# Brief: hand-held electronic twisting puzzle

**Who and why**
- For players aged 8 and over who like cube puzzles but also want games, speech and a phone link.
- Its six faces show 54 lit cells, nine to a face. Turning a face moves the colours as on a mechanical 3x3 cube.
- The puzzle can also turn its own faces, to finish a move or to show a solution.

**Play**
- Each face turns endlessly both ways and settles at every quarter turn.
- By hand, a turn takes no more than 1 N at the edge of the face.
- By itself, a face makes a quarter turn within 0.3 s. A finger that holds it must come to no harm.
- A face left part-way round must not block its neighbours.
- It speaks, and links to a phone by radio.

**Size and mass**
- At most 85 mm in length, width and height.
- At most 160 g.

**Power**
- 1.5 hours of play on a charge, at an average draw of 0.97 W.
- Charges from a micro-USB (type B) plug with a grip of up to 10.6 x 8.5 mm, whichever quarter turn the faces rest at.

**Use and abuse**
- Indoors, with no protection from water.
- A 30 N squeeze anywhere on a face must not reach the lamps.
- Still works after a fall of 0.75 m onto a wooden floor.
- Meets the EN 71 toy safety standard. Batteries and small hazardous parts can't be reached without a tool.

**Volume**
- 10,000 a year.

**Design reasoning**

## What the brief asks of a face

The six faces have the same job, so I design one face module and use it six times. Each module needs nine lit cells, a rest every 90 degrees, a sensor for the angle and a drive that the hand can overrule. The hand is the main input, so whatever drives the face must turn backwards easily.

## What turns and what stands still

| Choice | Taken | Rejected | Why it loses |
|---|---|---|---|
| Lamps | fixed under a translucent turning cap | lamps in moving corner and edge pieces | 20 loose pieces would need power and data across sliding joints |
| | | lamps turning with the cap | six slip rings, each with supply, ground and data |
| Drive | a motor per face, about 30:1 | about 100:1 | the hand feels 3.4 times the motor's friction and 11 times its inertia, so a slip clutch is needed |
| Rests | magnet pairs | sprung ball | it rubs, and pushes the spindle sideways in its bearings |
| Wiring | modules plug onto a main board | cable to each module | six six-way cables in a 39 mm room |

Only the colours move from face to face. No cable crosses a turning joint.

## Letting two caps pass

The cube is 76 mm across opposite caps. A cap is 44.5 mm square and its skirt edge lies 28 mm from the cube's middle. An uncut corner sweeps a radius of 30 mm, so two neighbours at 45 degrees would collide. I cone the skirt's corners back from a radius of 26.5 mm at 47 degrees. Two caps at 45 degrees then clear each other by 2 x (28 - 26.5)/√2 = 2.1 mm.

The charging socket is fixed under the top cap, so that cap has a notch in all four sides. The notch's top is 4.5 mm above the socket's axis; the largest plug grip needs 4.25 mm.

## A drive that the hand can turn

The motor is a coreless 6 x 12 mm type, which has no cogging. It stands 14 mm off the axis, which leaves the axis free for the angle sensor. Two spur stages, 63/10 and 47/10, give 29.6:1 at module 0.3.

All six axes are alike:

- **Needed:** four magnet pairs, 1.3 mm apart, hold with an estimated 5.3 mN m.
- **Given:** 0.72 mN m/A x 0.35 A x 29.6 x 0.85 = 6.3 mN m rated, and 10.8 mN m at the 0.6 A limit. Leaving a rest takes an estimated 0.4 A, briefly above the rated current but below the limit.
- **Speed:** 900 deg/s is 150 rpm at the cap and 4,440 rpm at the motor, which can reach 48,000 rpm.
- **By hand:** 5.3 mN m / 22 mm = 0.24 N at the cap's edge, plus the drag of the train.

There is no clutch. A held cap is let go after 0.2 s, and only one motor runs at a time.

The spindle runs in two acetal bushes, one in the mount and one in the LED board. With 0.1 mm of play over about 8 mm, the cap can tip 0.7 degrees.

## Keeping a squeeze off the lamps

A white grid 3.7 mm high separates the cells. A milky film lies on it, and a dark frame holds the film down. Eight studs on that frame end 0.5 mm under the cap's ceiling. A squeezed cap lands on them while still 2.5 mm off the film.

The cap snaps onto a clear cross that is screwed to the spindle. Prised off, it bares the module's four screws.

## Packing the core

The main board lies across the middle of the cube. The cell lies below it in a cradle and the speaker stands above it. No two motors share an edge of the cube, so their inner ends don't meet.

The cell holds 3.7 V x 0.5 Ah = 1.85 Wh. Play needs 0.97 W x 1.5 h = 1.46 Wh, which leaves 21% for conversion losses and ageing.

## Pieces, materials and processes

At 10,000 cubes a year the pieces of the six faces run to 60,000 and more, so moulds suit them. Long walls along the pull get draft, and gates stay off faces that run or seat.

| Piece | Count | Material | Process | What it asks of the shape |
|---|---|---|---|---|
| Frame half | 2 | white ABS | injection moulding | four slides for the side pockets; the same piece twice |
| Cap | 6 | smoked PC | injection moulding | even 1.2 mm wall; barbs shallow enough to strip |
| Cross | 6 | clear PC | injection moulding | parting stepped round the arms |
| Mount | 6 | clear PC | injection moulding | 0.6 mm radii at the inner wall roots |
| Light grid | 6 | white ABS | injection moulding | all walls one way |
| Skid frame | 6 | acetal | injection moulding | flat underside |
| Spindle | 6 | zinc | die casting | parting under the collar, off the journals |
| Wheel, pinion | 6 each | PA6 | injection moulding | gates in a ring, for roundness |
| Middle gear | 6 | acetal | injection moulding | gates on the web |
| Bush | 12 | acetal | injection moulding | gate on a flat in the flange's rim |
| Cradle, speaker holder, power key | 1 each | ABS | injection moulding | draft both ways from the parting |
| Diffuser | 6 | PET film | die cutting | flat outline |
| Cell tape, cushion | 1 each | foam | die cutting | flat outline |
| Boards | 13 | FR4 | etched, reflowed | round, except the main board |

The mount is clear so that light-curing glue can set round the motor through its sleeve. The bore is 6.05 mm for a 6 mm can, so the sleeve carries no press-fit stress.

Bought parts are the motors, magnets, screws, gear pins, connectors, switch, USB socket, speaker and a protected 500 mAh pouch cell.

## Leads

Each module plugs onto the main board through a six-way header, led in by two 1.6 mm pegs. The only loose wires are short pairs to the motors, cell and speaker. The cell's plug has three ways, so it enters no other socket.

## Building and opening it

1. Build each module from above: gear pin, bush, spindle with wheel, middle gear, LED board, grid, film, skid frame, cross.
2. Turn it over once for the detent magnets, motor and face board.
3. Lay cradle, cell and main board in the lower frame half, then close the upper half.
4. Push in the six modules, drive four screws in each and snap on the caps.

The side mounts bridge the frame's seam and tie the halves together. To change the cell, the four side caps, their 16 screws and the four side modules must come out. A worn motor is replaced together with its mount.

## Check against the brief

| Target | Verdict |
|---|---|
| 54 lit cells | met: nine on each of six faces |
| 85 mm | met: 76 mm |
| 160 g | to be weighed: design mass 129 g |
| Endless turning, rest every quarter | endless: met, no stops; rest: to be tested, as the magnets must overcome the train's drag |
| 1 N by hand | to be tested: 0.24 N from the magnets, train drag unknown |
| Quarter turn in 0.3 s | to be tested: 0.1 s at full speed, plus starting and stopping |
| Held face does no harm | to be tested: 10.8 mN m is 0.5 N at the cap's edge |
| Neighbours pass | met: 2.1 mm at the worst angle, and about 1 mm with both corners pressed down onto the studs |
| Speech and phone link | speech: to be tested, as the voice leaves through vents in the mounts; phone link: not yet met, as the cell is set aside from the aerial's place, but radio and aerial aren't in the model yet and must be laid out on the main board |
| 1.5 h at 0.97 W | to be tested: 21% in hand |
| Micro-USB at any rest | to be tested with a gauge: 0.25 mm above the largest grip and 0.1 mm below it, and almost none at a sharp-cornered grip's upper corners; the cap's tip of 0.7 degrees lowers its edge by 0.27 mm, so the notch must be cut higher and fuller in its corners |
| Indoor use | met: the gaps stay open |
| 30 N squeeze | to be tested: a single stud taking it all sees 30 N / 0.24 mm² = 125 MPa on its flat tip, which would flatten, so the studs need broader tips; the mount's 1.2 mm plate also bends, by an amount still to be worked out |
| 0.75 m fall | to be tested |
| EN 71 | to be tested: cell and magnets lie behind screws, but the caps come off without a tool, so I must still check what a finger can reach or work loose beneath them |

I accept one more trade-off. The motors stay off while a plug is in, because the plug blocks the top cap.

Two more points stay open. The upper bush sits in a board only 0.8 mm thick, whose hold under a side load has to be calculated. And without a clutch, a violent twist goes through small plastic teeth; if their strength falls short, the train needs stronger teeth or a slip clutch.

design.py (build123d, millimetres) builds the pieces and their assembly, and ends with product, the parts list, where each made piece names the folder of its shop programs. Its other words: bodies: what moves as one, the first standing still; joins: how the copies of a body hold; joints: a tree, each at 0 in the pose drawn; couples: gears, screws, belts and cables; cables: drawn only; order: each copy with the way it comes from, and how far; show: about six seconds of the product at work; yearly: how many are made in a year; spec: the ratings, loads, sizes and flows of such a product; drives: what moves each axis. Part 1 of 2:

FILE: design.py
"""3x3: a hand-held twisting puzzle. Six caps turn, by hand or by motor, over standing lamps that light their 54 cells."""

import math

from build123d import *


# ---- Outside
OVERALL = 76  # across opposite caps
CAP, CAP_DEEP, CAP_CORNER, CAP_EDGE = 44.5, 10, 3.5, 3
CAP_WALL = 1.2
NOTCH_TOP, NOTCH_MOUTH, NOTCH_DEEP, NOTCH_R = 11.4, 12.6, 4.4, 1.4  # any of the four passes the largest grip of a USB micro-B plug, 10.6 x 8.5
RELIEF_R, RELIEF_ANGLE = 26.5, 47  # the skirt's corners are coned off, so that two caps pass each other at 45 degrees
DIMPLE_D, DIMPLE_DEEP = 4, 0.1  # round the gate
CORE, CORE_CHAMFER = 47, 2.2
GROOVE_PITCH, GROOVE = 11, 0.3  # three V grooves across each level rail
SEAM = 0.4  # chamfer on each side of the frame's seam
SCOOP_FLOOR, SCOOP_TOP, SCOOP_DEEP = 5, 8, 1  # across one corner of the rim, to lift the mount out
DRAFT, RIB_DRAFT, PIN_DRAFT, SHUT_OFF = 1, 0.75, 0.6, 3
ROOT_R = 0.6  # half a wall, in the inside corners of mount and cradle
PLAY = 0.2  # running fits between mouldings, across and along
SLIP = 0.1  # locating and glued fits, and the bearings
GRIP = 0.05  # press fits, and a plug in its socket

# ---- Frame
POCKET, POCKET_R = 40, 3  # takes a mount; a round seat in its floor takes the face board
FACE_BOARD_D = 39
WINDOW_D, FLOOR_T = 37.4, 2.8
SCREW_SQUARE = 34
SCREW_D, SCREW_HEAD = 1.4, 2.7
SCREW_L, GRID_SCREW_L, SCREW_PILOT, SCREW_CLEAR, SCREW_SPARE = 5, 10, 1.15, 1.6, 0.8
BACKING, BACKING_T = 4.2, 1.2  # pads behind the screws: they lengthen the threads and cover the points
DOWEL_AT, DOWEL_D, DOWEL_L = 21.4, 1.2, 1.5  # pegs across the seam
GUIDE_AT, GUIDE_D, GUIDE_L = (-11.8, 18.2), 1.6, 4.5  # two pegs lead a module in before its socket meets the header
GUIDE_HOLE = 1.9  # takes up the scatter of the pegs' span; the pocket centres the mount

# ---- Mount; heights from its underside
BOARD_T = 0.8
PLATE_T = 1.2
MOUND_FROM, MOUND_H, MOUND_SLOPE = 20.4, 1.4, 30  # each corner rises round its sunk screw
NECK_R, NECK_WALL, NECK_WIDE, NECK_H = 19.6, 1.25, 14, 6.8  # four curved walls under the LED board
PORT_GAP, PORT_SILL = 8.6, 3.5
KEY_SILL = 3.2
GUARD_WALL, GUARD_GAP = 1.2, 0.35  # with plate and LED board it shuts the gears in
POST_OUT, POST_D, PEG_D, PEG_H = 15.3, 3.4, 1.6, 3.8  # the pegs lead the LED board before its socket meets the header
PAD_H, PAD_LIP = 1.9, 0.4  # the pad that holds the detent magnets
PIN_BOSS_D, PIN_BOSS_DOWN, PIN_FLOOR = 3.2, 1.3, 0.8  # the gear pin's blind boss; it pilots the face board
MOTOR_OUT, MOTOR_SEAT, MOTOR_GRIP, SLEEVE_D, SLEEVE_DOWN, SLEEVE_LIP = 14, 2.4, 3, 8.2, 3.9, 1
MOTOR_BORE = 6.05  # the can slips in and is glued, so the clear sleeve carries no lasting stress
LIP_HOLE = 4.4  # passes the pinion, which is pressed on first
VENT_D, VENTS = 5, [(-10.5, -10.5), (10.5, -10.5), (-10.5, 10.5)]  # let the voice out

# ---- Drive: two spur stages, 29.6 to 1
MODULE, PRESSURE_ANGLE, SHIFT, BACKLASH = 0.3, 20, 0.4, 0.06
PINION_TIP, WHEEL_TIP, TOOTH_H = 1, 1.15, 2.4  # in modules: long teeth, still in unbroken mesh when the bearings' play parts the axes
WHEEL_TEETH, MIDDLE_TEETH, PINION_TEETH = 63, 47, 10
WHEEL_T, MIDDLE_T, GEAR_GAP, MIDDLE_HUB_D, PINION_L = 2, 1.2, 0.3, 3, 2.4
JOURNAL_D, SEAT_D, SEAT_FLATS, COLLAR_D, STUB_D, STUB_FLATS = 4.5, 5.4, 4.7, 6.2, 4, 3.3  # the zinc spindle
BUSH_SEAT, BUSH_L, BUSH_FLANGE_D, BUSH_FLANGE_T = 6.2, 1.5, 7.1, 0.8
BUSH_FLAT = 0.4  # on the flange's rim: the gate's vestige stays inside the flange's seat
PIN_D, PIN_L = 1, 8  # ISO 2338; pushed onto the floor of its hole, steadied by the LED board and shut in by the grid
PINION_BORE = 0.78
MOTOR_D, MOTOR_L, MOTOR_SHAFT, MOTOR_SHAFT_L, MOTOR_NOSE = 6, 12, 0.8, 4, 2.2
DETENT_R, MAGNET_D, MAGNET_T = 6, 3, 1.5  # four pairs 1.3 apart break away at 5.3 mN m
SENSING_D, SENSING_T = 3, 2  # two-pole magnet in the spindle's end, 50 mT at the angle sensor

# ---- Cross under the cap: a screw holds it on the spindle's flats, its arms turn the cap, and the cap's four fingers snap on its hub
CROSS_R, CROSS_ARM, CROSS_HUB_D = 5.4, 1.8, 6.8
CROSS_H, CROSS_FLOOR, ARM_T, HUB_H = 5.8, 1, 1.6, 4.6
WAIST_D, BEAD_H = 6.4, 0.8  # above its bead the hub stands clear of the fingers, which bear with their tips only
ARM_W = CROSS_ARM - SLIP / 2  # slips between the fingers' roots
BARB, BARB_SLOPE, BARB_LAND, BARB_RAMP = 0.25, 30, 0.3, 0.5  # the deepest barb that strips off the core
FINGER_ROOT, FINGER_TIP = 1.1, 1
CENTRE_D, CENTRE_HEAD = 2, 3.8
CENTRE_L, CENTRE_PILOT, HEAD_ROOM = 5, 1.8, 1.8

# ---- Lit cells
LED_PITCH, CENTRE_LED = 11.5, 4.8  # the centre cell has an LED on each side of the spindle
GRID_AT, GRID_WALL = 6.5, 1.1  # four walls between the cells
GRID_END, GRID_H, BOSS_D, SPIGOT_D, SPIGOT_IN = 18.3, 3.7, 3.8, 3, 0.4
FILM_D, FILM_T, FILM_HOLE, FILM_NOTCH = 40.6, 0.2, 9.4, 3.2  # its notches lie round the grid's spigots
SKID_BAR = 1.8  # the dark lines between the cells
SKID_T, SKID_FOOT_D, SKID_OUT, SKID_D, SKID_GAP = 1.2, 4.6, 17.7, 1.4, 0.5  # eight studs take a hard grip on the cap's rim and keep it off the film

# ---- Boards and connectors
MAIN, MAIN_T, MAIN_EAR, MAIN_SEAT, MAIN_SEAT_R = 36, 1, 3.4, 41.4, 1  # four ears locate it between the frame's halves
LEAD_NOTCH, LEAD_NOTCH_DEEP = 4.2, 3.8  # for the cell's leads
HEADER_OUT, HEADER_PINS, HEADER_PITCH = 16.3, 6, 1.27
HEADER_WIDE, HEADER_BAR, HEADER_SOCKET, HEADER_PIN, HEADER_IN, HEADER_TAIL, HEADER_HOLE = 2.1, 2, 4.4, 0.4, 3.5, 1.7, 0.7
LINK_AT = (-11.5, -2.2)  # the 2 x 3 socket behind a face board, which plugs straight onto a header of the main board
LINK_L, LINK_W, LINK_BAR_W, LINK_BAR, LINK_IN, LINK_BEND = 4.2, 3, 3.4, 1, 3, 0.5  # the headers are reflowed in their holes and end flush, clear of the cell
USB_W, USB_H, USB_L, USB_SHEET, USB_FLARE = 7.5, 2.45, 5, 0.3, 0.25  # USB micro-B receptacle: opening 6.9 x 1.85
USB_OUT, USB_FRONT, USB_LIP = 16.1, 2.7, 0.7  # its datum off the axis; shell's front and flared lip beyond that
USB_PINS, USB_TABS = (2.5, 1.46, 0.85), (3.5, -1.24, 0.6, 1.3)  # its holes in the board
SWITCH_L, SWITCH_W, SWITCH_H, STEM_L, STEM_W, STEM_H, KEY_TRAVEL = 3.5, 4.7, 1.65, 1, 2.6, 1, 0.3
KEY_STOP, KEY_LEG, KEY_TIP, KEY_NOSE_H, KEY_W = 17.9, 1.2, 22.5, 4.7, 5  # it straddles the neck's sill; its nose stands out under the cap's rim
LEAD_W, LEAD_L, LEAD_H, LEAD_PLUG_W, LEAD_PLUG_L, LEAD_FLOOR = 4.2, 4.5, 1.55, 2.8, 3.3, 0.3  # Pico-EZmate, 2 ways
LEAD_PITCH, CELL_WAYS = 1.2, 3  # the cell's plug is one way wider, the middle one empty: it enters no other socket
FACE_LEAD = (11.5, 8.2)  # the motor's socket behind a face board

# ---- Cell and speaker
CELL_W, CELL_L, CELL_T, CELL_HEAD, CELL_OFF, CELL_GAP = 25, 32, 7, 3, -4.4, 1.6  # set aside from under the aerial
TAPE_W, TAPE_L, TAPE_T, TAPE_R = 20, 24, 0.5, 2  # sticks the cell to the cradle's floor
CUSHION_W, CUSHION_L, CUSHION_T = 23, 27, 2.2  # squeezed between cell and main board; it gives as the cell swells
CRADLE_WALL, CRADLE_H, CRADLE_POST_D = 1.1, 6.2, 2.4  # its four posts stand between the frame's corner pads and the main board
LUG_L, LUG_W, CRADLE_GUSSET = 3.1, 2, 7  # a lug on each post, level with the cell, bears in the frame's corner when the cube falls
CRADLE_ROUND, CRADLE_PARTING = CRADLE_WALL + ROOT_R, 2  # the radius round the floor's outside; the draft runs both ways from just above it
SPEAKER_D, SPEAKER_H, SPEAKER_RIM, SPEAKER_CUP = 15, 3.5, 1, 8
HOLDER_WALL, HOLDER_BORE, HOLDER_DEEP, HOLDER_RING, HOLDER_SLOT = 1, 13.6, 6.7, 1.6, 1.2  # a shut chamber behind the cone
HOLDER_LEG_R, HOLDER_LEG_D, HOLDER_LEG_H, HOLDER_PEG = 6.4, 2.2, 3, 1.4
CELL_LEAD, SPEAKER_LEAD = (CELL_OFF, 11.1, 180), (-14.6, 0, 90)  # sockets on the main board

# ---- Levels along a face's axis, from the middle of the cube
FACE_Z = CORE / 2
MOUNT_Z = FACE_Z - PLATE_T
LEDGE_Z = MOUNT_Z - BOARD_T
LINK_Z = LEDGE_Z - HEADER_SOCKET  # the mouth of a face socket
BUSH_Z = MOUNT_Z + BUSH_L  # the lower bush's flange lies here
WHEEL_Z = BUSH_Z + BUSH_FLANGE_T
PIN_Z = MOUNT_Z - PIN_BOSS_DOWN + PIN_FLOOR
MIDDLE_Z = MOUNT_Z + PAD_H
MESH_Z = WHEEL_Z + WHEEL_T + GEAR_GAP  # underside of the first stage's wheel
MOTOR_Z = MOUNT_Z + MOTOR_SEAT
PINION_Z = MOTOR_Z + MOTOR_SHAFT_L - PINION_L
LED_Z = MOUNT_Z + NECK_H
GRID_Z = LED_Z + BOARD_T
FILM_Z = GRID_Z + GRID_H
SKID_Z = FILM_Z + FILM_T
CAP_Z = OVERALL / 2 - CAP_DEEP
CEILING_Z = OVERALL / 2 - CAP_WALL
CROSS_Z = CEILING_Z - CROSS_H
HEAD_Z = CEILING_Z - HEAD_ROOM  # the centre screw's seat
STUB_Z = CROSS_Z - PLAY

# ---- Levels in the core
CELL_Z = -MAIN_T / 2 - CELL_GAP
TAPE_Z = CELL_Z - CELL_T - TAPE_T
CRADLE_Z = TAPE_Z - CRADLE_WALL
HOLDER_SEAT = HOLDER_LEG_H + HOLDER_WALL + HOLDER_DEEP
SPEAKER_Z = MAIN_T / 2 + HOLDER_SEAT + SPEAKER_RIM

# ---- Places that follow from the sizes
RATIO_OUT, RATIO_IN = WHEEL_TEETH / PINION_TEETH, MIDDLE_TEETH / PINION_TEETH
MIDDLE_OUT = MODULE * (WHEEL_TEETH + PINION_TEETH) / 2
MOTOR_APART = MODULE * (MIDDLE_TEETH + PINION_TEETH) / 2
MIDDLE_ANGLE = math.degrees(math.asin((MIDDLE_OUT**2 + MOTOR_OUT**2 - MOTOR_APART**2) / (2 * MIDDLE_OUT * MOTOR_OUT)))
MIDDLE_AT = (MIDDLE_OUT * math.cos(math.radians(MIDDLE_ANGLE)), MIDDLE_OUT * math.sin(math.radians(MIDDLE_ANGLE)))
MOTOR_AT = (0, MOTOR_OUT)
SCREW_POSTS = [(POST_OUT, -GRID_AT), (-POST_OUT, GRID_AT)]  # the grid's screws go in from above
PEG_POSTS = [(GRID_AT, -POST_OUT), (-GRID_AT, POST_OUT)]  # the face board's screws go in from below
GUIDES = [GUIDE_AT, (-GUIDE_AT[0], -GUIDE_AT[1])]
HEADER_L = HEADER_PINS * HEADER_PITCH
LINK_WAYS = [(column * HEADER_PITCH, row * HEADER_PITCH / 2) for column in (-1, 0, 1) for row in (-1, 1)]
SWITCH_OUT = KEY_STOP - KEY_LEG - STEM_L - SWITCH_L / 2
ON_PORT, ON_KEY = Rot(0, 0, -90) * Pos(0, -USB_OUT), Rot(0, 0, 90)  # the socket looks toward a mount's -x, the key toward its -y
ROOM = MOUNT_Z - FLOOR_T  # half the room inside the frame

# ---- Places in the cube
CENTRE = Pos(0, 0, OVERALL / 2)
AXES = {  # each face's axis, and the side on which its motor stands: no two motors share an edge of the cube
    "top": ((0, 0, 1), (-1, 0, 0)),
    "front": ((0, -1, 0), (0, 0, -1)),
    "right": ((1, 0, 0), (0, 0, 1)),
    "back": ((0, 1, 0), (0, 0, 1)),
    "left": ((-1, 0, 0), (0, 0, -1)),
    "bottom": ((0, 0, -1), (0, 1, 0)),
}
SIDES, ENDS = ("front", "right", "back", "left"), ("top", "bottom")
FACE = {name: CENTRE * Plane((0, 0, 0), Vector(side).cross(Vector(axis)), axis).location for name, (axis, side) in AXES.items()}

UP = (Align.CENTER, Align.CENTER, Align.MIN)
DOWN = (Align.CENTER, Align.CENTER, Align.MAX)


def level(z):
    return Plane.XY.offset(z)


def polar(r, angle):
    return (r * math.cos(angle), r * math.sin(angle))


def spur(teeth, shift, addendum, backlash=0):
    """Outline of an involute spur gear with a tooth on +x."""
    pressure = math.radians(PRESSURE_ANGLE)
    pitch = MODULE * teeth / 2
    base, tip = pitch * math.cos(pressure), pitch + MODULE * (shift + addendum)
    root = tip - MODULE * TOOTH_H
    thick = MODULE * (math.pi / 2 + 2 * shift * math.tan(pressure)) - backlash

    def half(r):
        roll = math.acos(min(base / r, 1))
        return thick / (2 * pitch) + math.tan(pressure) - pressure - math.tan(roll) + roll

    low = max(base, root + MODULE / 4)
    radii, step = (low, (low + tip) / 2, tip), 2 * math.pi / teeth
    with BuildSketch(mode=Mode.PRIVATE) as gear:
        with BuildLine():
            for k in range(teeth):
                rise, fall = ([polar(r, k * step + side * half(r)) for r in radii] for side in (-1, 1))
                Line(polar(root, k * step - half(low)), rise[0])
                ThreePointArc(*rise)
                Line(rise[-1], fall[-1])
                ThreePointArc(*fall[::-1])
                Polyline(fall[0], polar(root, k * step + half(low)), polar(root, (k + 1) * step - half(low)))
        make_face()
    return gear.sketch


def tip_r(teeth):
    return MODULE * (teeth / 2 - SHIFT + WHEEL_TIP)


def in_mesh(turn, teeth, toward):
    """The turn of a pinion that meshes with a wheel, which stands at that turn and sees the pinion at that angle."""
    return toward + 180 + 180 / PINION_TEETH - (turn - toward) * teeth / PINION_TEETH


def two_flats(across, d):
    with BuildSketch(mode=Mode.PRIVATE) as section:
        Circle(d / 2)
        Rectangle(d, across, mode=Mode.INTERSECT)
    return section.sketch


def cap_body(inset):
    """The solid form of a cap, that far inside its outer face."""
    with BuildPart(mode=Mode.PRIVATE) as body:
        with BuildSketch():
            RectangleRounded(CAP - 2 * inset, CAP - 2 * inset, CAP_CORNER - inset)
        extrude(amount=CAP_DEEP - inset, taper=DRAFT)
        fillet(body.edges().group_by(Axis.Z)[-1], CAP_EDGE - inset)
    return body.part


def skirt_notch():
    """Outline of a notch in the cap's skirt, with its flared mouth."""
    side = [(NOTCH_TOP / 2, NOTCH_DEEP), (NOTCH_MOUTH / 2, 0), (NOTCH_MOUTH, 0), (NOTCH_MOUTH, -1)]
    with BuildSketch(mode=Mode.PRIVATE) as notch:
        Polygon(*side[::-1], *[(-x, z) for x, z in side], align=None)
        fillet(notch.vertices().filter_by_position(Axis.X, -NOTCH_TOP, NOTCH_TOP), NOTCH_R)
    return notch.sketch


def make_cap():
    ceiling, hub = CAP_DEEP - CAP_WALL, CROSS_HUB_D / 2 - GRIP  # the fingers stay sprung on the hub's bead
    catch = ceiling - HUB_H
    tip = catch - BARB_LAND - BARB_RAMP
    with BuildPart() as cap:
        add(cap_body(0))
        add(cap_body(CAP_WALL), mode=Mode.SUBTRACT)
        for plane in (Plane.XZ, Plane.YZ):
            extrude(plane * skirt_notch(), CAP, both=True, mode=Mode.SUBTRACT)
        with BuildSketch(Plane.XZ):
            Polygon((RELIEF_R, 0), (RELIEF_R + CAP_DEEP, 0), (RELIEF_R + CAP_DEEP, CAP_DEEP * math.tan(math.radians(RELIEF_ANGLE))), align=None)
        revolve(axis=Axis.Z, mode=Mode.SUBTRACT)
        with BuildSketch(Plane.XZ):  # a barbed ring, parted into four fingers whose roots hold the cross's arms
            Polygon((hub, ceiling), (hub, catch + BARB * math.tan(math.radians(BARB_SLOPE))), (hub - BARB, catch), (hub - BARB, catch - BARB_LAND), (hub, tip), (hub + FINGER_TIP, tip), (hub + FINGER_ROOT, ceiling), align=None)
        revolve(axis=Axis.Z)
        with BuildSketch(level(ceiling)):
            for angle in (45, -45):
                Rectangle(2 * CROSS_R, CROSS_ARM, rotation=angle)
        extrude(amount=tip - ceiling, taper=-DRAFT, mode=Mode.SUBTRACT)
        with Locations((0, 0, CAP_DEEP)):
            Hole(DIMPLE_D / 2, DIMPLE_DEEP)
    return cap.part


def hub_relief():
    """The four rooms between the cross's arms, from their undersides down to the lead-in of the hub's bead."""
    arms, bead, waist = CROSS_H - ARM_T, CROSS_H - HUB_H + BEAD_H, WAIST_D / 2
    with BuildPart(mode=Mode.PRIVATE) as relief:
        with BuildSketch(level(arms)):
            Circle(CROSS_R)
            for angle in (45, -45):
                Rectangle(CAP, ARM_W, rotation=angle, mode=Mode.SUBTRACT)
        extrude(amount=bead - arms, taper=SHUT_OFF)
        with BuildSketch(Plane.XZ):
            Polygon((0, bead), (CROSS_HUB_D / 2, bead), (waist, bead + BARB_RAMP), (waist, arms), (0, arms), align=None)
        revolve(axis=Axis.Z, mode=Mode.SUBTRACT)
    return relief.part


def make_cross():
    step = CROSS_H - HUB_H
    with BuildPart() as cross:
        with BuildSketch(level(CROSS_H - ARM_T)):
            Circle(WAIST_D / 2)
            for angle in (45, -45):
                SlotOverall(2 * CROSS_R, ARM_W, rotation=angle)
        extrude(amount=ARM_T)
        chamfer(cross.edges().group_by(Axis.Z)[-1], 0.3)
        with BuildSketch(level(step + BEAD_H)):  # the relief leaves the waist of this, and a rib under each arm
            Rectangle(CROSS_HUB_D + PLAY, CROSS_HUB_D + PLAY, rotation=45)
        extrude(amount=HUB_H - ARM_T - BEAD_H, taper=-PIN_DRAFT)
        with Locations((0, 0, step)):
            Cylinder(CROSS_HUB_D / 2, BEAD_H, align=UP)
            chamfer(cross.edges().group_by(Axis.Z)[0], BARB + GRIP, angle=BARB_SLOPE, reference=cross.faces().sort_by(Axis.Z)[0])
            Cylinder(CROSS_HUB_D / 2 - BARB - SLIP, step, align=DOWN)
        add(hub_relief(), mode=Mode.SUBTRACT)
        extrude(level(-PLAY) * two_flats(STUB_FLATS, STUB_D), HEAD_Z - CROSS_FLOOR - STUB_Z, taper=DRAFT, mode=Mode.SUBTRACT)
        chamfer(cross.faces().sort_by(Axis.Z)[0].inner_wires().edges(), 0.15)
        with Locations((0, 0, CROSS_H)):
            CounterBoreHole((CENTRE_D + PLAY) / 2, (CENTRE_HEAD + PLAY) / 2, HEAD_ROOM)
    return cross.part


def frame_room():
    """The room inside a frame half, with its draft toward the seam."""
    with BuildPart(mode=Mode.PRIVATE) as room:
        with BuildSketch(level(ROOM)):
            Rectangle(2 * ROOM, 2 * ROOM)
        extrude(amount=-ROOM, taper=-DRAFT)
        with BuildSketch(level(ROOM)):  # three pads in each corner
            with GridLocations(2 * ROOM, 2 * ROOM, 2, 2):
                Rectangle(2 * BACKING, 2 * BACKING)
        extrude(amount=-BACKING, taper=DRAFT, mode=Mode.SUBTRACT)
        with BuildSketch(level(ROOM - BACKING_T)):
            Rectangle(2 * (ROOM - BACKING_T), 2 * (ROOM - BACKING_T))
        extrude(amount=-BACKING, taper=-DRAFT)
    return room.part


def make_frame_half():
    sides = [Plane.XZ.rotated((0, 0, angle)) for angle in (0, 90, 180, 270)]
    with BuildPart() as frame:
        Box(CORE, CORE, FACE_Z, align=UP)
        chamfer(frame.edges().filter_by_position(Axis.Z, 1, CORE), CORE_CHAMFER)
        chamfer(frame.edges().group_by(Axis.Z)[0], SEAM)
        add(frame_room(), mode=Mode.SUBTRACT)
        for plane in [Plane.XY, *sides]:
            with BuildSketch(plane.offset(MOUNT_Z)):
                RectangleRounded(POCKET, POCKET, POCKET_R)
            extrude(amount=PLATE_T, taper=-DRAFT, mode=Mode.SUBTRACT)
            with BuildSketch(plane.offset(LEDGE_Z)):
                Circle((FACE_BOARD_D + PLAY) / 2)
            extrude(amount=BOARD_T, taper=-DRAFT, mode=Mode.SUBTRACT)
            with Locations(plane.offset(MOUNT_Z)):
                Hole(WINDOW_D / 2, FLOOR_T)
                with GridLocations(SCREW_SQUARE, SCREW_SQUARE, 2, 2):
                    Hole(SCREW_PILOT / 2, FLOOR_T + BACKING_T)
                with PolarLocations(0, 4 if plane == Plane.XY else 1), Locations(GUIDE_AT):
                    CounterSinkHole(GUIDE_HOLE / 2, GUIDE_HOLE / 2 + PLAY, FLOOR_T)
        with BuildPart(mode=Mode.PRIVATE) as groove:  # a V that follows the top, the chamfer and the side of a rail
            for along, inset in ((-GROOVE, 0), (0, GROOVE), (GROOVE, 0)):
                with BuildSketch(Plane.YZ.offset(along)):
                    edge, bevel = FACE_Z - inset, FACE_Z - CORE_CHAMFER - inset * math.tan(math.pi / 8)
                    Polygon((ROOM, edge), (bevel, edge), (edge, bevel), (edge, ROOM), (CORE, ROOM), (CORE, CORE), (ROOM, CORE), align=None)
            loft(ruled=True)
        with PolarLocations(0, 4), GridLocations(GROOVE_PITCH, 0, 3, 1):
            add(groove.part, mode=Mode.SUBTRACT)
        with BuildSketch(Plane.XZ.rotated((0, 0, -45))):  # the scoop
            Polygon((-SCOOP_FLOOR / 2, FACE_Z - SCOOP_DEEP), (SCOOP_FLOOR / 2, FACE_Z - SCOOP_DEEP), (SCOOP_TOP / 2, FACE_Z), (-SCOOP_TOP / 2, FACE_Z), align=None)
        extrude(amount=CORE, mode=Mode.SUBTRACT)
        with BuildSketch():  # seats for the main board's ears
            RectangleRounded(MAIN_SEAT, MAIN_SEAT, MAIN_SEAT_R)
        extrude(amount=MAIN_T / 2, mode=Mode.SUBTRACT)
        with BuildSketch():
            with Locations((DOWEL_AT, DOWEL_AT), (-DOWEL_AT, -DOWEL_AT)):
                Circle(DOWEL_D / 2)
        extrude(amount=-DOWEL_L)
        chamfer(frame.edges().group_by(Axis.Z)[0], 0.3)
        with Locations((DOWEL_AT, -DOWEL_AT), (-DOWEL_AT, DOWEL_AT)):
            Cylinder((DOWEL_D + SLIP) / 2, DOWEL_L + 2 * PLAY, align=UP, mode=Mode.SUBTRACT)
    return frame.part


def peg(d, length):
    """With draft and a lead-in."""
    with BuildPart(mode=Mode.PRIVATE) as pin:
        Cone(d / 2, d / 2 - length * math.tan(math.radians(PIN_DRAFT)), length, align=UP)
        chamfer(pin.edges().group_by(Axis.Z)[-1], 0.3)
    return pin.part


def gear_room(grow):
    """Plan of the room round both wheels, with a bay for the motor that reaches out into the neck."""
    with BuildSketch(mode=Mode.PRIVATE) as room:
        Rectangle(NECK_WIDE - 2 * (GUARD_WALL - grow), POCKET, align=(Align.CENTER, Align.MIN))
        Circle(NECK_R - NECK_WALL / 2, mode=Mode.INTERSECT)
        for at, teeth in (((0, 0), WHEEL_TEETH), (MIDDLE_AT, MIDDLE_TEETH)):
            with Locations(at):
                Circle(tip_r(teeth) + GUARD_GAP + grow)
    return room.sketch


def mount_walls():
    """Gear guard, neck and posts as they stand on the plate."""
    with BuildPart(mode=Mode.PRIVATE) as walls:
        with BuildSketch(level(PLATE_T)):  # gear guard
            add(gear_room(GUARD_WALL))
            add(gear_room(0), mode=Mode.SUBTRACT)
        extrude(amount=NECK_H - PLATE_T)
        with BuildSketch(level(PLATE_T)):  # neck and posts
            Circle(NECK_R)
            Circle(NECK_R - NECK_WALL, mode=Mode.SUBTRACT)
            with GridLocations(NECK_WIDE + POCKET, NECK_WIDE + POCKET, 2, 2):
                Rectangle(POCKET, POCKET, mode=Mode.SUBTRACT)
            for x, y in SCREW_POSTS + PEG_POSTS:  # each post grows out of a wall's end
                with Locations(Location((x, y), math.degrees(math.atan2(y, x)))):
                    Circle(POST_D / 2)
                    Rectangle(2 * POST_D, POST_D, align=(Align.MIN, Align.CENTER))
            Circle(NECK_R, mode=Mode.INTERSECT)
        extrude(amount=NECK_H - PLATE_T)
    return [wall.draft(wall.faces().filter_by(Plane.XY, reverse=True), level(PLATE_T), RIB_DRAFT) for wall in walls.solids()]


def make_mount():
    with BuildPart() as mount:
        with BuildSketch() as plate:
            RectangleRounded(POCKET - PLAY, POCKET - PLAY, POCKET_R - PLAY / 2)
        extrude(amount=PLATE_T)
        add(mount_walls())
        roots = mount.edges().filter_by(Plane.XY).filter_by_position(Axis.Z, PLATE_T, PLATE_T)
        fillet([edge for edge in roots if math.hypot(edge.center().X, edge.center().Y) < NECK_R - SLIP], ROOT_R)  # all but the neck's outside, which stands at the plate's edge
        with Locations(level(PLATE_T)), Locations(*VENTS):
            Hole(VENT_D / 2, PLATE_T)
        with BuildSketch(level(PLATE_T)):  # corner mounds
            add(plate.sketch)
            Rectangle(2 * MOUND_FROM, 2 * MOUND_FROM, rotation=45, mode=Mode.SUBTRACT)
        extrude(amount=MOUND_H, taper=MOUND_SLOPE)
        with Locations((0, 0, PLATE_T + MOUND_H)), GridLocations(SCREW_SQUARE, SCREW_SQUARE, 2, 2):
            CounterBoreHole(SCREW_CLEAR / 2, (SCREW_HEAD + PLAY) / 2, MOUND_H)

        for sill, angle, wide in ((PORT_SILL, 180, PORT_GAP), (KEY_SILL, -90, KEY_W + PLAY)):  # gaps for the socket and the key
            with BuildSketch(level(sill)):
                with PolarLocations(NECK_R, 1, angle):
                    Rectangle(4 * NECK_WALL, wide)
            extrude(amount=NECK_H - sill, taper=-RIB_DRAFT, mode=Mode.SUBTRACT)
        with Locations(level(NECK_H)), Locations(*PEG_POSTS):
            add(peg(PEG_D, PEG_H))
        with BuildSketch(level(NECK_H)):
            with Locations(*SCREW_POSTS):
                Circle(SCREW_PILOT / 2)
        extrude(amount=SKID_Z + SKID_T - GRID_SCREW_L - SCREW_SPARE - LED_Z, taper=RIB_DRAFT, mode=Mode.SUBTRACT)
        with BuildSketch():
            with Locations(*PEG_POSTS):
                Circle(SCREW_PILOT / 2)
        extrude(amount=SCREW_L - BOARD_T + SCREW_SPARE, taper=RIB_DRAFT, mode=Mode.SUBTRACT)

        with BuildSketch(level(PLATE_T)):  # pad for detent magnets, bush and gear pin
            for angle in (45, -45):
                SlotCenterToCenter(2 * DETENT_R, MAGNET_D + 2 * PLATE_T, rotation=angle)
            Circle(BUSH_FLANGE_D / 2 + PLATE_T)
            with Locations(Location(MIDDLE_AT, MIDDLE_ANGLE)):
                Circle(PIN_BOSS_D / 2)
                Rectangle(PIN_BOSS_D, PIN_BOSS_D, align=(Align.MAX, Align.CENTER))
        extrude(amount=PAD_H - PLATE_T)
        with Locations((0, 0, PAD_H)):
            CounterBoreHole(BUSH_SEAT / 2, (BUSH_FLANGE_D + PLAY) / 2, PAD_H - BUSH_L)
        with Locations(Plane.YX), PolarLocations(DETENT_R, 4, 45):  # the face board shuts these magnets in
            CounterBoreHole(MAGNET_D / 2 - PAD_LIP, (MAGNET_D + SLIP) / 2, MAGNET_T)
        with Locations(MIDDLE_AT):
            Cylinder(PIN_BOSS_D / 2, PIN_BOSS_DOWN, align=DOWN)
        chamfer(mount.edges().group_by(Axis.Z)[0], 0.3)
        with Locations((*MIDDLE_AT, PAD_H)):
            CounterSinkHole(PIN_D / 2, PIN_D / 2 + SLIP, MIDDLE_Z - PIN_Z)

        with BuildSketch(level(PLATE_T)):  # motor sleeve, tied to the wall behind it
            with Locations(MOTOR_AT):
                Circle(SLEEVE_D / 2)
                Rectangle(SLEEVE_D, SLEEVE_D, align=(Align.CENTER, Align.MIN))
            Circle(NECK_R - NECK_WALL / 2, mode=Mode.INTERSECT)
            Circle(tip_r(WHEEL_TEETH) + GUARD_GAP, mode=Mode.SUBTRACT)
        extrude(amount=MOTOR_SEAT + SLEEVE_LIP - PLATE_T, taper=PIN_DRAFT)
        with BuildSketch():
            with Locations(MOTOR_AT):
                Circle(SLEEVE_D / 2)
        extrude(amount=-SLEEVE_DOWN, taper=PIN_DRAFT)
        with Locations(Plane.YX.offset(SLEEVE_DOWN).location * Pos(MOTOR_AT[::-1])):
            CounterBoreHole(LIP_HOLE / 2, MOTOR_BORE / 2, SLEEVE_DOWN + MOTOR_SEAT)
        with BuildSketch(level(MOTOR_SEAT - MOTOR_GRIP)):  # below the length that centres the can, the bore opens out for the glue
            with Locations(MOTOR_AT):
                Circle(MOTOR_BORE / 2)
        extrude(amount=MOTOR_GRIP - MOTOR_SEAT - SLEEVE_DOWN, taper=-PIN_DRAFT, mode=Mode.SUBTRACT)
        chamfer(mount.edges().group_by(Axis.Z)[0].sort_by(SortBy.RADIUS)[0], 0.3)
        with Locations(*GUIDES):
            add(peg(GUIDE_D, GUIDE_L), rotation=(180, 0, 0))
        with Locations((HEADER_OUT, 0)):
            Box(HEADER_WIDE + 2 * PLAY, HEADER_L + 2 * PLAY, PLATE_T + ROOT_R, align=UP, mode=Mode.SUBTRACT)
    return mount.part


def make_spindle():
    collar, stub, top = LED_Z - BUSH_FLANGE_T - PLAY - WHEEL_Z, STUB_Z - WHEEL_Z, HEAD_Z - CROSS_FLOOR - WHEEL_Z
    with BuildPart() as spindle:
        with Locations((0, 0, -SENSING_T)):
            Cylinder(JOURNAL_D / 2, SENSING_T + stub, align=UP)
        chamfer(spindle.edges().filter_by(GeomType.CIRCLE), 0.1)
        extrude(level(WHEEL_T) * two_flats(SEAT_FLATS, SEAT_D), -WHEEL_T, taper=DRAFT)
        with BuildSketch(level(WHEEL_T)):
            Circle(COLLAR_D / 2)
        extrude(amount=collar - WHEEL_T, taper=2 * DRAFT)
        extrude(level(stub) * two_flats(STUB_FLATS, STUB_D), top - stub, taper=DRAFT)  # the screw draws the cross onto this taper
        chamfer(spindle.edges().group_by(Axis.Z)[-1], 0.1)
        with BuildSketch(level(top)):
            Circle(CENTRE_PILOT / 2)
        extrude(amount=CROSS_FLOOR - CENTRE_L - SCREW_SPARE, taper=DRAFT, mode=Mode.SUBTRACT)
        Cylinder((SENSING_D + SLIP) / 2, SENSING_T, align=DOWN, mode=Mode.SUBTRACT)
    return spindle.part


def make_wheel():
    with BuildPart() as wheel:
        extrude(spur(WHEEL_TEETH, -SHIFT, WHEEL_TIP, BACKLASH), WHEEL_T)
        extrude(level(WHEEL_T) * two_flats(SEAT_FLATS - GRIP, SEAT_D - GRIP), -WHEEL_T, taper=DRAFT, mode=Mode.SUBTRACT)
        with BuildSketch(level(WHEEL_T)):  # the magnets slip in and are glued, so the ring of teeth stays round
            with PolarLocations(DETENT_R, 4, 45):
                Circle((MAGNET_D + SLIP) / 2)
        extrude(amount=-MAGNET_T, mode=Mode.SUBTRACT)
        chamfer(wheel.faces().sort_by(Axis.Z)[-1].inner_wires().edges(), 0.2)
    return wheel.part


def make_middle_gear():
    wheel = MESH_Z - MIDDLE_Z
    with BuildPart() as gear:
        extrude(spur(PINION_TEETH, SHIFT, PINION_TIP), wheel)
        extrude(level(wheel) * spur(MIDDLE_TEETH, -SHIFT, WHEEL_TIP, BACKLASH), MIDDLE_T)
        with BuildSketch(level(wheel + MIDDLE_T)):
            Circle(MIDDLE_HUB_D / 2)
        extrude(amount=LED_Z - PLAY - MESH_Z - MIDDLE_T, taper=DRAFT)
        Hole((PIN_D + SLIP) / 2)
    return gear.part


def make_pinion():
    with BuildPart() as pinion:
        extrude(spur(PINION_TEETH, SHIFT, PINION_TIP), PINION_L)
        Hole(PINION_BORE / 2)
        chamfer(pinion.edges().filter_by(GeomType.CIRCLE).group_by(SortBy.RADIUS)[0].sort_by(Axis.Z)[0], 0.2)
    return pinion.part


def make_bush():
    with BuildPart() as bush:
        Cylinder((BUSH_SEAT + GRIP) / 2, BUSH_L, align=UP)
        chamfer(bush.edges().group_by(Axis.Z)[-1], 0.3)
        with BuildSketch():
            Circle(BUSH_FLANGE_D / 2)
            split(bisect_by=Plane.YZ.offset(BUSH_FLANGE_D / 2 - BUSH_FLAT), keep=Keep.BOTTOM)
        extrude(amount=-BUSH_FLANGE_T)
        Hole((JOURNAL_D + SLIP) / 2)
        chamfer(bush.faces().sort_by(Axis.Z)[0].inner_wires().edges(), 0.2)
    return bush.part


def make_grid():
    with BuildPart() as grid:
        with BuildSketch():
            with PolarLocations(GRID_AT, 4):
                Rectangle(GRID_WALL, 2 * GRID_END)
            with Locations(*PEG_POSTS, *SCREW_POSTS):
                Circle(BOSS_D / 2)
        extrude(amount=GRID_H, taper=RIB_DRAFT)
        with BuildSketch(level(GRID_H)):  # spigots for the film and the skid frame
            with Locations(*SCREW_POSTS):
                Circle(SPIGOT_D / 2)
        extrude(amount=FILM_T + SPIGOT_IN)
        chamfer(grid.edges().group_by(Axis.Z)[-1], 0.2)
        with Locations(*SCREW_POSTS):
            Hole(SCREW_CLEAR / 2)
        with Locations(*PEG_POSTS):
            Hole((PEG_D + SLIP) / 2)
    return grid.part


def make_diffuser():
    with BuildPart() as diffuser:
        with BuildSketch():
            Circle(FILM_D / 2)
            Circle(FILM_HOLE / 2, mode=Mode.SUBTRACT)
            with Locations(*[(x + math.copysign(FILM_NOTCH, x), y) for x, y in SCREW_POSTS]):
                SlotCenterToCenter(2 * FILM_NOTCH, FILM_NOTCH, mode=Mode.SUBTRACT)
        extrude(amount=FILM_T)
    return diffuser.part


def make_skid_frame():
    """Holds the film down on the grid's walls."""
    with BuildPart() as frame:
        with BuildSketch():
            with PolarLocations(GRID_AT, 4):
                SlotCenterToCenter(2 * SKID_OUT, SKID_BAR, rotation=90)
            with Locations(*SCREW_POSTS):
                Circle(SKID_FOOT_D / 2)
        extrude(amount=SKID_T)
        with BuildSketch(level(SKID_T)):
            with PolarLocations(GRID_AT, 4), GridLocations(0, 2 * SKID_OUT, 1, 2):
                Circle(SKID_D / 2)
        extrude(amount=CEILING_Z - SKID_GAP - SKID_Z - SKID_T, taper=DRAFT)
        fillet(frame.edges().group_by(Axis.Z)[-1], 0.4)
        with Locations(*SCREW_POSTS):
            Cylinder((SPIGOT_D + SLIP) / 2, SPIGOT_IN, align=UP, mode=Mode.SUBTRACT)
            Hole(SCREW_CLEAR / 2)
    return frame.part


def header_holes():
    with BuildSketch(mode=Mode.PRIVATE) as holes:
        with Locations((HEADER_OUT, 0)), GridLocations(0, HEADER_PITCH, 1, HEADER_PINS):
            Circle(HEADER_HOLE / 2)
    return holes.sketch


def make_face_board():
    with BuildPart() as board:
        with BuildSketch():
            Circle(FACE_BOARD_D / 2)
            with Locations(*VENTS):
                Circle(VENT_D / 2, mode=Mode.SUBTRACT)
            with Locations((0, MOTOR_OUT + SLEEVE_D / 2)):
                SlotCenterToCenter(SLEEVE_D, SLEEVE_D + PLAY, rotation=90, mode=Mode.SUBTRACT)
            with Locations(MIDDLE_AT):
                Circle((PIN_BOSS_D + SLIP) / 2, mode=Mode.SUBTRACT)
            with Locations(*PEG_POSTS):
                Circle(SCREW_CLEAR / 2, mode=Mode.SUBTRACT)
            add(header_holes(), mode=Mode.SUBTRACT)
        extrude(amount=BOARD_T)
    return board.part


def led_outline():
    with BuildSketch(mode=Mode.PRIVATE) as outline:
        Circle(NECK_R)
        Circle(BUSH_SEAT / 2, mode=Mode.SUBTRACT)
        with Locations(*SCREW_POSTS):
            Circle(SCREW_CLEAR / 2, mode=Mode.SUBTRACT)
        with Locations(MIDDLE_AT):
            Circle((PIN_D + SLIP) / 2, mode=Mode.SUBTRACT)
        with Locations(*PEG_POSTS):
            Circle((PEG_D + SLIP) / 2, mode=Mode.SUBTRACT)
        add(header_holes(), mode=Mode.SUBTRACT)
    return outline.sketch


def make_led_board():
    with BuildPart() as board:
        extrude(led_outline(), BOARD_T)
    return board.part


def make_port_board():
    with BuildPart() as board:
        with BuildSketch():
            add(led_outline())
            with Locations(ON_PORT):
                with Locations((0, -USB_FRONT)):  # a flat for the socket's flared lip
                    Rectangle(2 * USB_W, USB_W, align=(Align.CENTER, Align.MAX), mode=Mode.SUBTRACT)
                with Locations((0, USB_PINS[1])), GridLocations(2 * USB_PINS[0], 0, 2, 1):
                    Circle(USB_PINS[2] / 2, mode=Mode.SUBTRACT)
                with Locations((0, USB_TABS[1])), GridLocations(2 * USB_TABS[0], 0, 2, 1):
                    SlotOverall(USB_TABS[3], USB_TABS[2], rotation=90, mode=Mode.SUBTRACT)
        extrude(amount=BOARD_T)
    return board.part


def link_bend(row):
    """How far out along a side face's axis the pins of that row turn into the main board."""
    return LINK_Z - PLAY - LINK_BAR - LINK_BEND - HEADER_PITCH / 2 + row


def link_holes(face):
    """Where the six ways of a face's header pass through the main board."""
    ways = [(LINK_AT[0] + x, 0, link_bend(y)) if face in SIDES else (LINK_AT[0] + x, LINK_AT[1] + y, 0) for x, y in LINK_WAYS]
    return [tuple((FACE[face] * Pos(way)).position)[:2] for way in ways]


def make_main_board():
    with BuildPart() as board:
        with BuildSketch() as outline:
            Rectangle(MAIN, MAIN)
            for angle in (45, -45):
                Rectangle(2 * MAIN_SEAT, MAIN_EAR, rotation=angle)
            RectangleRounded(MAIN_SEAT - PLAY, MAIN_SEAT - PLAY, MAIN_SEAT_R, mode=Mode.INTERSECT)
            with Locations((CELL_OFF, MAIN / 2)):
                RectangleRounded(LEAD_NOTCH, 2 * LEAD_NOTCH_DEEP, 1, mode=Mode.SUBTRACT)
            with PolarLocations(HOLDER_LEG_R, 3):
                Circle((HOLDER_PEG + SLIP) / 2, mode=Mode.SUBTRACT)
            with Locations(*[at for face in FACE for at in link_holes(face)]):
                Circle(HEADER_HOLE / 2, mode=Mode.SUBTRACT)
        extrude(amount=MAIN_T)
    return board.part


def make_speaker_holder():
    ring = HOLDER_SEAT - HOLDER_RING
    with BuildPart() as holder:
        with BuildSketch(level(ring)):
            Circle((SPEAKER_D + PLAY) / 2 + HOLDER_WALL)
        extrude(amount=HOLDER_RING + SPEAKER_RIM + PLAY, taper=DRAFT)
        with BuildSketch(level(ring)):
            Circle(HOLDER_BORE / 2 + HOLDER_WALL)
        extrude(amount=HOLDER_LEG_H - ring, taper=DRAFT)
        with Locations((0, 0, HOLDER_SEAT)):
            Cylinder((SPEAKER_D + PLAY) / 2, SPEAKER_RIM + PLAY, align=UP, mode=Mode.SUBTRACT)
        chamfer(holder.edges().group_by(Axis.Z)[-1].sort_by(SortBy.RADIUS)[0], 0.2)
        with BuildSketch(level(HOLDER_SEAT)):
            Circle(HOLDER_BORE / 2)
        extrude(amount=-HOLDER_DEEP, taper=DRAFT, mode=Mode.SUBTRACT)
        with Locations((-SPEAKER_D / 2, 0, HOLDER_SEAT - HOLDER_SLOT)):  # the leads' slot; the speaker's bead of glue seals it
            Box(4 * HOLDER_WALL, HOLDER_SLOT, HOLDER_DEEP, align=UP, mode=Mode.SUBTRACT)
        with BuildSketch(level(HOLDER_LEG_H)):
            with PolarLocations(HOLDER_LEG_R, 3):
                Circle(HOLDER_LEG_D / 2)
        extrude(amount=-HOLDER_LEG_H, taper=RIB_DRAFT)
        with PolarLocations(HOLDER_LEG_R, 3):
            Cylinder(HOLDER_PEG / 2, MAIN_T, align=DOWN)
        chamfer(holder.edges().group_by(Axis.Z)[0], 0.2)
    return holder.part


def cradle_room():
    """The room in the cradle's tray, from its floor up to the main board."""
    with BuildPart(mode=Mode.PRIVATE) as room:
        with BuildSketch(level(CRADLE_WALL)):
            with Locations((CELL_OFF, 0)):
                RectangleRounded(CELL_W + 2 * PLAY, CELL_L + 2 * PLAY, ROOT_R)
        extrude(amount=-CRADLE_Z, taper=-PIN_DRAFT)
        fillet(room.edges().group_by(Axis.Z)[0], ROOT_R)
    return room.part


def make_cradle():
    """A tray that carries the cell and shields it from the motors below."""
    wide, long = CELL_W + 2 * PLAY, CELL_L + 2 * PLAY
    with BuildPart() as cradle:
        for end in (0, CRADLE_H):
            with BuildSketch(level(CRADLE_PARTING)):
                with Locations((CELL_OFF, 0)):
                    RectangleRounded(wide + 2 * CRADLE_WALL, long + 2 * CRADLE_WALL, CRADLE_ROUND + SLIP)
            extrude(amount=end - CRADLE_PARTING, taper=PIN_DRAFT)
        fillet(cradle.edges().group_by(Axis.Z)[0], CRADLE_ROUND)
        with BuildSketch(level(CRADLE_PARTING)):  # the end walls run on to the far posts
            with GridLocations(0, long + CRADLE_WALL, 1, 2):
                Rectangle(SCREW_SQUARE, CRADLE_WALL)
        extrude(amount=CRADLE_H - CRADLE_PARTING, taper=PIN_DRAFT)
        with BuildSketch(level(CRADLE_PARTING)):  # gussets brace them
            side, post, half = CELL_OFF + wide / 2, SCREW_SQUARE / 2, CRADLE_WALL / 2
            Polygon((side, post - CRADLE_GUSSET), (post + half, post - half), (post, post), (side, post), align=None)
            mirror(about=Plane.XZ)
        extrude(amount=CRADLE_WALL, taper=PIN_DRAFT)
        with BuildSketch(level(CRADLE_PARTING)):  # lugs, with a flat toward each wall and a blunt tip
            with PolarLocations(SCREW_SQUARE / math.sqrt(2), 4, 45):
                Rectangle(LUG_L, LUG_W, align=(Align.MIN, Align.CENTER))
            Rectangle(2 * ROOM, 2 * ROOM, mode=Mode.INTERSECT)
        extrude(amount=CRADLE_H - CRADLE_PARTING, taper=PIN_DRAFT)
        for end in (-MAIN_T / 2, BACKING_T - ROOM):
            with BuildSketch(level(CRADLE_PARTING)):
                with GridLocations(SCREW_SQUARE, SCREW_SQUARE, 2, 2):
                    Circle(CRADLE_POST_D / 2)
            extrude(amount=end - CRADLE_Z - CRADLE_PARTING, taper=RIB_DRAFT)
        chamfer(cradle.edges().group_by(Axis.Z)[0], 0.3)
        add(cradle_room(), mode=Mode.SUBTRACT)
    return cradle.part


def make_key():
    """Its side is sketched with x toward the mount's axis and y up from the mount's underside."""
    floor, sill, top, nose = PLATE_T + SLIP, KEY_SILL + SLIP, NECK_H - SLIP, NECK_R + KEY_TRAVEL + SLIP  # the nose stops on the neck before the switch is crushed
    side = [(KEY_STOP - KEY_LEG, floor), (KEY_STOP, floor), (KEY_STOP, sill), (nose, sill), (nose, floor), (KEY_TIP, floor), (KEY_TIP, KEY_NOSE_H), (KEY_TIP - KEY_LEG, KEY_NOSE_H), (NECK_R, top), (KEY_STOP - KEY_LEG, top)]
    with BuildPart() as key:
        with BuildSketch() as section:
            Polygon(*[(-out, up) for out, up in side], align=None)
            fillet(section.vertices().group_by(Axis.X)[0], 0.6)
        extrude(amount=KEY_W / 2, taper=DRAFT)
        mirror(about=Plane.XY)
    return key.part


def make_cell_tape():
    with BuildPart() as tape:
        with BuildSketch():
            RectangleRounded(TAPE_W, TAPE_L, TAPE_R)
        extrude(amount=TAPE_T)
    return tape.part


def make_cell_cushion():
    with BuildPart() as cushion:
        with BuildSketch():
            RectangleRounded(CUSHION_W, CUSHION_L, TAPE_R)
        extrude(amount=CUSHION_T)
    return cushion.part


# ---- Bought parts


def make_tapping_screw(d, length):
    """Pan head, cross recess."""
    head, high = 1.9 * d, 0.83 * d
    with BuildPart() as screw:
        with BuildSketch(Plane.XZ) as section:
            Polygon((0, -length), (0.1 * d, -length), (d / 2, 0.8 * d - length), (d / 2, 0), (head / 2, 0), (head / 2, high), (0, high), align=None)
            fillet(section.vertices().group_by(Axis.X)[-1].sort_by(Axis.Y)[-1], 0.4 * d)
        revolve(axis=Axis.Z)
        for plane in (Plane.XZ, Plane.YZ):
            with BuildSketch(plane):
                Polygon((-0.15 * d, 0.2 * d), (0.15 * d, 0.2 * d), (0.5 * d, high), (-0.5 * d, high), align=None)
            extrude(amount=0.12 * d, both=True, mode=Mode.SUBTRACT)
    return screw.part


def make_disc(d, high, edge):
    with BuildPart() as disc:
        Cylinder(d / 2, high, align=UP)
        chamfer(disc.edges().filter_by(GeomType.CIRCLE), edge)
    return disc.part


def make_motor_can():
    with BuildPart() as can:
        Cylinder(MOTOR_D / 2, MOTOR_L, align=DOWN)
        fillet(can.edges().group_by(Axis.Z)[-1], 0.4)
        Cylinder(MOTOR_NOSE / 2, 0.5, align=UP)
        with Locations((0, 0, -MOTOR_L)):
            Cylinder(MOTOR_D / 2 - 0.5, 0.4, align=UP, mode=Mode.SUBTRACT)
        with Locations((0, 0, 0.5)):
            Hole(MOTOR_SHAFT / 2 + 0.03, MOTOR_L - 1.5)
    return can.part


def make_motor_shaft():
    with BuildPart() as shaft:
        with Locations((0, 0, MOTOR_SHAFT_L)):
            Cylinder(MOTOR_SHAFT / 2, MOTOR_SHAFT_L + MOTOR_L - 3, align=DOWN)
        chamfer(shaft.edges().group_by(Axis.Z)[-1], 0.1)
    return shaft.part


def make_pin_header():
    with BuildPart() as header:
        Box(HEADER_WIDE, HEADER_L, HEADER_BAR, align=UP)
        with BuildSketch(level(-HEADER_TAIL)):
            with GridLocations(0, HEADER_PITCH, 1, HEADER_PINS):
                Rectangle(HEADER_PIN, HEADER_PIN)
        extrude(amount=HEADER_TAIL + HEADER_BAR + HEADER_IN)
    return header.part


def make_pin_socket():
    with BuildPart() as socket:
        Box(HEADER_WIDE, HEADER_L, HEADER_SOCKET, align=DOWN)
        with GridLocations(0, HEADER_PITCH, 1, HEADER_PINS):
            Box(HEADER_PIN, HEADER_PIN, HEADER_TAIL, align=UP)
            with Locations((0, 0, -HEADER_SOCKET)):
                Box(HEADER_PIN, HEADER_PIN, HEADER_IN + 0.2, align=UP, mode=Mode.SUBTRACT)
        chamfer(socket.faces().sort_by(Axis.Z)[0].inner_wires().edges(), 0.3)
    return socket.part

def make_face_socket():
    with BuildPart() as socket:
        Box(LINK_L, LINK_W, HEADER_SOCKET, align=UP)
        with Locations(*LINK_WAYS):
            Box(HEADER_PIN, HEADER_PIN, LINK_IN + 0.5, align=UP, mode=Mode.SUBTRACT)
        chamfer(socket.faces().sort_by(Axis.Z)[0].inner_wires().edges(), 0.3)
    return socket.part


def link_bar(z):
    with BuildPart(mode=Mode.PRIVATE) as bar:
        with Locations((0, 0, z)):
            Box(3 * HEADER_PITCH, LINK_BAR_W, LINK_BAR, align=UP)
    return bar.part


def make_side_header():
    """Its pins point along z, and turn down along y into the main board."""
    with BuildPart() as header:
        add(link_bar(LINK_Z - PLAY - LINK_BAR))
        for x, y in LINK_WAYS:
            with Locations((x, y, link_bend(y) - HEADER_PIN / 2)):
                Box(HEADER_PIN, HEADER_PIN, LINK_Z + LINK_IN - link_bend(y) + HEADER_PIN / 2, align=UP)
                Box(HEADER_PIN, MAIN_T / 2 - LINK_AT[1] - y, HEADER_PIN, align=(Align.CENTER, Align.MIN, Align.MIN))
    return header.part


def make_riser_header():
    with BuildPart() as header:
        add([link_bar(MAIN_T / 2), link_bar(LINK_Z - PLAY - LINK_BAR)])
        with Locations(*[(x, y, -MAIN_T / 2) for x, y in LINK_WAYS]):
            Box(HEADER_PIN, HEADER_PIN, MAIN_T / 2 + LINK_Z + LINK_IN, align=UP)
    return header.part


def usb_section(grow):
    """The micro-B outline as it hangs under a board, its narrow side up."""
    half, bevel = USB_W / 2 + grow, 1.1 + 0.6 * grow
    with BuildSketch(mode=Mode.PRIVATE) as section:
        side = [(half, -USB_H - grow), (half, grow - bevel), (half - bevel, grow)]
        Polygon(*side, *[(-x, z) for x, z in side[::-1]], align=None)
        fillet(section.vertices(), 0.6 + grow)
    return section.sketch


def make_usb_socket():
    front, mouth = Plane.XZ.offset(USB_FRONT), Plane.XZ.offset(USB_FRONT + USB_LIP)
    with BuildPart() as shell:
        extrude(front * usb_section(0), -USB_L)
        loft([front * usb_section(0), mouth * usb_section(USB_FLARE)], ruled=True)
        extrude(front * usb_section(-USB_SHEET), -USB_L, mode=Mode.SUBTRACT)
        loft([front * usb_section(-USB_SHEET), mouth * usb_section(USB_FLARE - USB_SHEET)], ruled=True, mode=Mode.SUBTRACT)
        with Locations((0, USB_PINS[1], -SLIP)), GridLocations(2 * USB_PINS[0], 0, 2, 1):
            Box(0.6, USB_SHEET, BOARD_T + 3 * SLIP, align=UP)
        with Locations((0, USB_TABS[1], -USB_H / 2)), GridLocations(2 * USB_TABS[0] + SLIP, 0, 2, 1):
            Box(USB_SHEET - SLIP, 0.8, USB_H / 2 + BOARD_T + 2 * SLIP, align=UP)
    return shell.part


def make_usb_insert():
    back = Plane.XZ.offset(USB_FRONT - USB_L)
    with BuildPart() as insert:
        extrude(back * usb_section(-USB_SHEET), 1.5)
        with BuildSketch(back):  # the tongue
            with Locations((0, -USB_H + USB_SHEET + 0.6)):
                Rectangle(5, 0.6)
        extrude(amount=USB_L - 0.6)
    return insert.part


def make_switch_body():
    with BuildPart() as body:
        Box(SWITCH_L, SWITCH_W, SWITCH_H, align=DOWN)
        with Locations((-SWITCH_L / 2, 0, -SWITCH_H / 2)):
            Box(2 * (STEM_L + KEY_TRAVEL), STEM_W + SLIP, STEM_H + SLIP, mode=Mode.SUBTRACT)
    return body.part


def make_switch_stem():
    with BuildPart() as stem:
        with Locations((-SWITCH_L / 2, 0, -SWITCH_H / 2)):
            Box(2 * STEM_L, STEM_W, STEM_H)
    return stem.part


def make_lead_socket(ways=2):
    wider = (ways - 2) * LEAD_PITCH
    with BuildPart() as socket:
        Box(LEAD_W + wider, LEAD_L, LEAD_H, align=UP)
        with Locations((0, 0, LEAD_FLOOR)):
            Box(LEAD_PLUG_W + wider, LEAD_PLUG_L, LEAD_H, align=UP, mode=Mode.SUBTRACT)
        with Locations((0, -LEAD_L / 2, LEAD_H / 2)):  # the leads leave over the front wall
            Box(LEAD_PLUG_W + wider - 0.6, LEAD_L, LEAD_H, align=UP, mode=Mode.SUBTRACT)
    return socket.part


def make_lead_plug(ways=2):
    with BuildPart() as plug:
        with Locations((0, 0, LEAD_FLOOR)):
            Box(LEAD_PLUG_W + (ways - 2) * LEAD_PITCH + GRIP, LEAD_PLUG_L, LEAD_H - LEAD_FLOOR, align=UP)
    return plug.part


def make_cell():
    with BuildPart() as cell:
        with Locations((0, -CELL_HEAD / 2)):
            Box(CELL_W, CELL_L - CELL_HEAD, CELL_T, align=DOWN)
        fillet(cell.edges().filter_by(Axis.Y), 2)
        with Locations((0, (CELL_L - CELL_HEAD) / 2, -CELL_T / 2)):  # the protection board under its tape
            Box(CELL_W - 4, CELL_HEAD, CELL_T - 2)
    return cell.part


def make_speaker_basket():
    rim, cup = SPEAKER_D / 2, SPEAKER_CUP / 2
    with BuildPart() as basket:
        with BuildSketch(Plane.XZ):
            Polygon((0, -SPEAKER_H), (cup, -SPEAKER_H), (cup, -2.3), (rim - 2, -2.3), (rim - 1.2, -SPEAKER_RIM), (rim, -SPEAKER_RIM), (rim, 0), (rim - 1.4, 0), (rim - 1.4, -0.7), (rim - 2.3, -1.9), (0, -1.9), align=None)
        revolve(axis=Axis.Z)
    return basket.part


def make_speaker_cone():
    rim, coil = SPEAKER_D / 2 - 1.4, SPEAKER_CUP * 0.36
    with BuildPart() as cone:
        with BuildSketch(Plane.XZ):
            Polygon((0, -0.7), (coil, -1.4), (rim, -0.5), (rim, -0.25), (coil, -1.15), (0, -0.45), align=None)
        revolve(axis=Axis.Z)
    return cone.part


# ---- Places in a face module, and on the main board
FACES = list(FACE.values())
TOP = FACE["top"]
CORNERS = GridLocations(SCREW_SQUARE, SCREW_SQUARE, 2, 2).local_locations
DETENTS = PolarLocations(DETENT_R, 4, 45).local_locations
BUSHES = [Pos(0, 0, BUSH_Z) * Rot(180, 0, 0), Pos(0, 0, LED_Z)]  # flanges toward the wheel
MIDDLE_TURN = in_mesh(0, WHEEL_TEETH, MIDDLE_ANGLE)
PINION_TURN = in_mesh(MIDDLE_TURN, MIDDLE_TEETH, math.degrees(math.atan2(MOTOR_OUT - MIDDLE_AT[1], -MIDDLE_AT[0])))
ON_FACE_LEAD = Pos(*FACE_LEAD, LEDGE_Z) * Rot(180, 0, 0)
ON_CELL_LEAD, ON_SPEAKER_LEAD = (CENTRE * Location((x, y, MAIN_T / 2), angle) for x, y, angle in (CELL_LEAD, SPEAKER_LEAD))
LEAD_PLACES = [face * ON_FACE_LEAD for face in FACES] + [ON_SPEAKER_LEAD]

if __name__ == "__main__":
    frame_half, mount, grid, diffuser, skid_frame = make_frame_half(), make_mount(), make_grid(), make_diffuser(), make_skid_frame()
    cap, cross, spindle, wheel = make_cap(), make_cross(), make_spindle(), make_wheel()
    middle_gear, pinion, bush = make_middle_gear(), make_pinion(), make_bush()
    face_board, led_board = make_face_board(), make_led_board()
    screw, grid_screw, centre_screw = make_tapping_screw(SCREW_D, SCREW_L), make_tapping_screw(SCREW_D, GRID_SCREW_L), make_tapping_screw(CENTRE_D, CENTRE_L)
    magnet, sensing_magnet, gear_pin = make_disc(MAGNET_D, MAGNET_T, 0.15), make_disc(SENSING_D, SENSING_T, 0.2), make_disc(PIN_D, PIN_L, 0.1)
    motor_can, motor_shaft, pin_header, pin_socket = make_motor_can(), make_motor_shaft(), make_pin_header(), make_pin_socket()
    face_socket, side_header, riser_header = make_face_socket(), make_side_header(), make_riser_header()
    lead_socket, lead_plug = make_lead_socket(), make_lead_plug()
    on_film, on_port, on_switch = Pos(0, 0, FILM_Z), TOP * ON_PORT * Pos(0, 0, LED_Z), TOP * ON_KEY * Pos(-SWITCH_OUT, 0, LED_Z)
    assembly = Compound(children=[
        CENTRE * Rot(180, 0, 0) * frame_half,  # Frame half-1
        CENTRE * frame_half,  # Frame half-2
        *[face * Pos(0, 0, CAP_Z) * cap for face in FACES],  # Cap
        *[face * Pos(0, 0, CROSS_Z) * cross for face in FACES],  # Cross
        *[face * Pos(0, 0, HEAD_Z) * centre_screw for face in FACES],  # Centre screw
        *[face * Pos(0, 0, WHEEL_Z) * spindle for face in FACES],  # Spindle
        *[face * Pos(0, 0, WHEEL_Z) * wheel for face in FACES],  # Wheel
        *[face * Pos(0, 0, WHEEL_Z + WHEEL_T - MAGNET_T) * at * magnet for face in FACES for at in DETENTS],  # Wheel magnet
        *[face * Pos(0, 0, WHEEL_Z - SENSING_T) * sensing_magnet for face in FACES],  # Sensing magnet
        *[face * Pos(0, 0, MOUNT_Z) * mount for face in FACES],  # Mount
        *[face * Pos(0, 0, MOUNT_Z) * at * magnet for face in FACES for at in DETENTS],  # Mount magnet
        *[face * Pos(0, 0, MOUNT_Z + PLATE_T) * at * screw for face in FACES for at in CORNERS],  # Mount screw
        *[face * Pos(*MIDDLE_AT, PIN_Z) * gear_pin for face in FACES],  # Gear pin
        *[face * Location((*MIDDLE_AT, MIDDLE_Z), MIDDLE_TURN) * middle_gear for face in FACES],  # Middle gear
        *[face * Location((*MOTOR_AT, PINION_Z), PINION_TURN) * pinion for face in FACES],  # Pinion
        *[face * Pos(*MOTOR_AT, MOTOR_Z) * motor_can for face in FACES],  # Motor can
        *[face * Pos(*MOTOR_AT, MOTOR_Z) * motor_shaft for face in FACES],  # Motor shaft
        *[face * Pos(0, 0, LEDGE_Z) * face_board for face in FACES],  # Face board
        *[face * Pos(*at, LEDGE_Z) * Rot(180, 0, 0) * screw for face in FACES for at in PEG_POSTS],  # Board screw
        *[face * Pos(HEADER_OUT, 0, MOUNT_Z) * pin_header for face in FACES],  # Pin header
        *[face * Pos(HEADER_OUT, 0, LED_Z) * pin_socket for face in FACES],  # Pin socket
        TOP * Pos(0, 0, LED_Z) * make_port_board(),  # Port board-1
        *[face * Pos(0, 0, LED_Z) * led_board for face in FACES[1:]],  # LED board
        *[face * at * bush for face in FACES for at in BUSHES],  # Bush
        *[face * Pos(0, 0, GRID_Z) * grid for face in FACES],  # Light grid
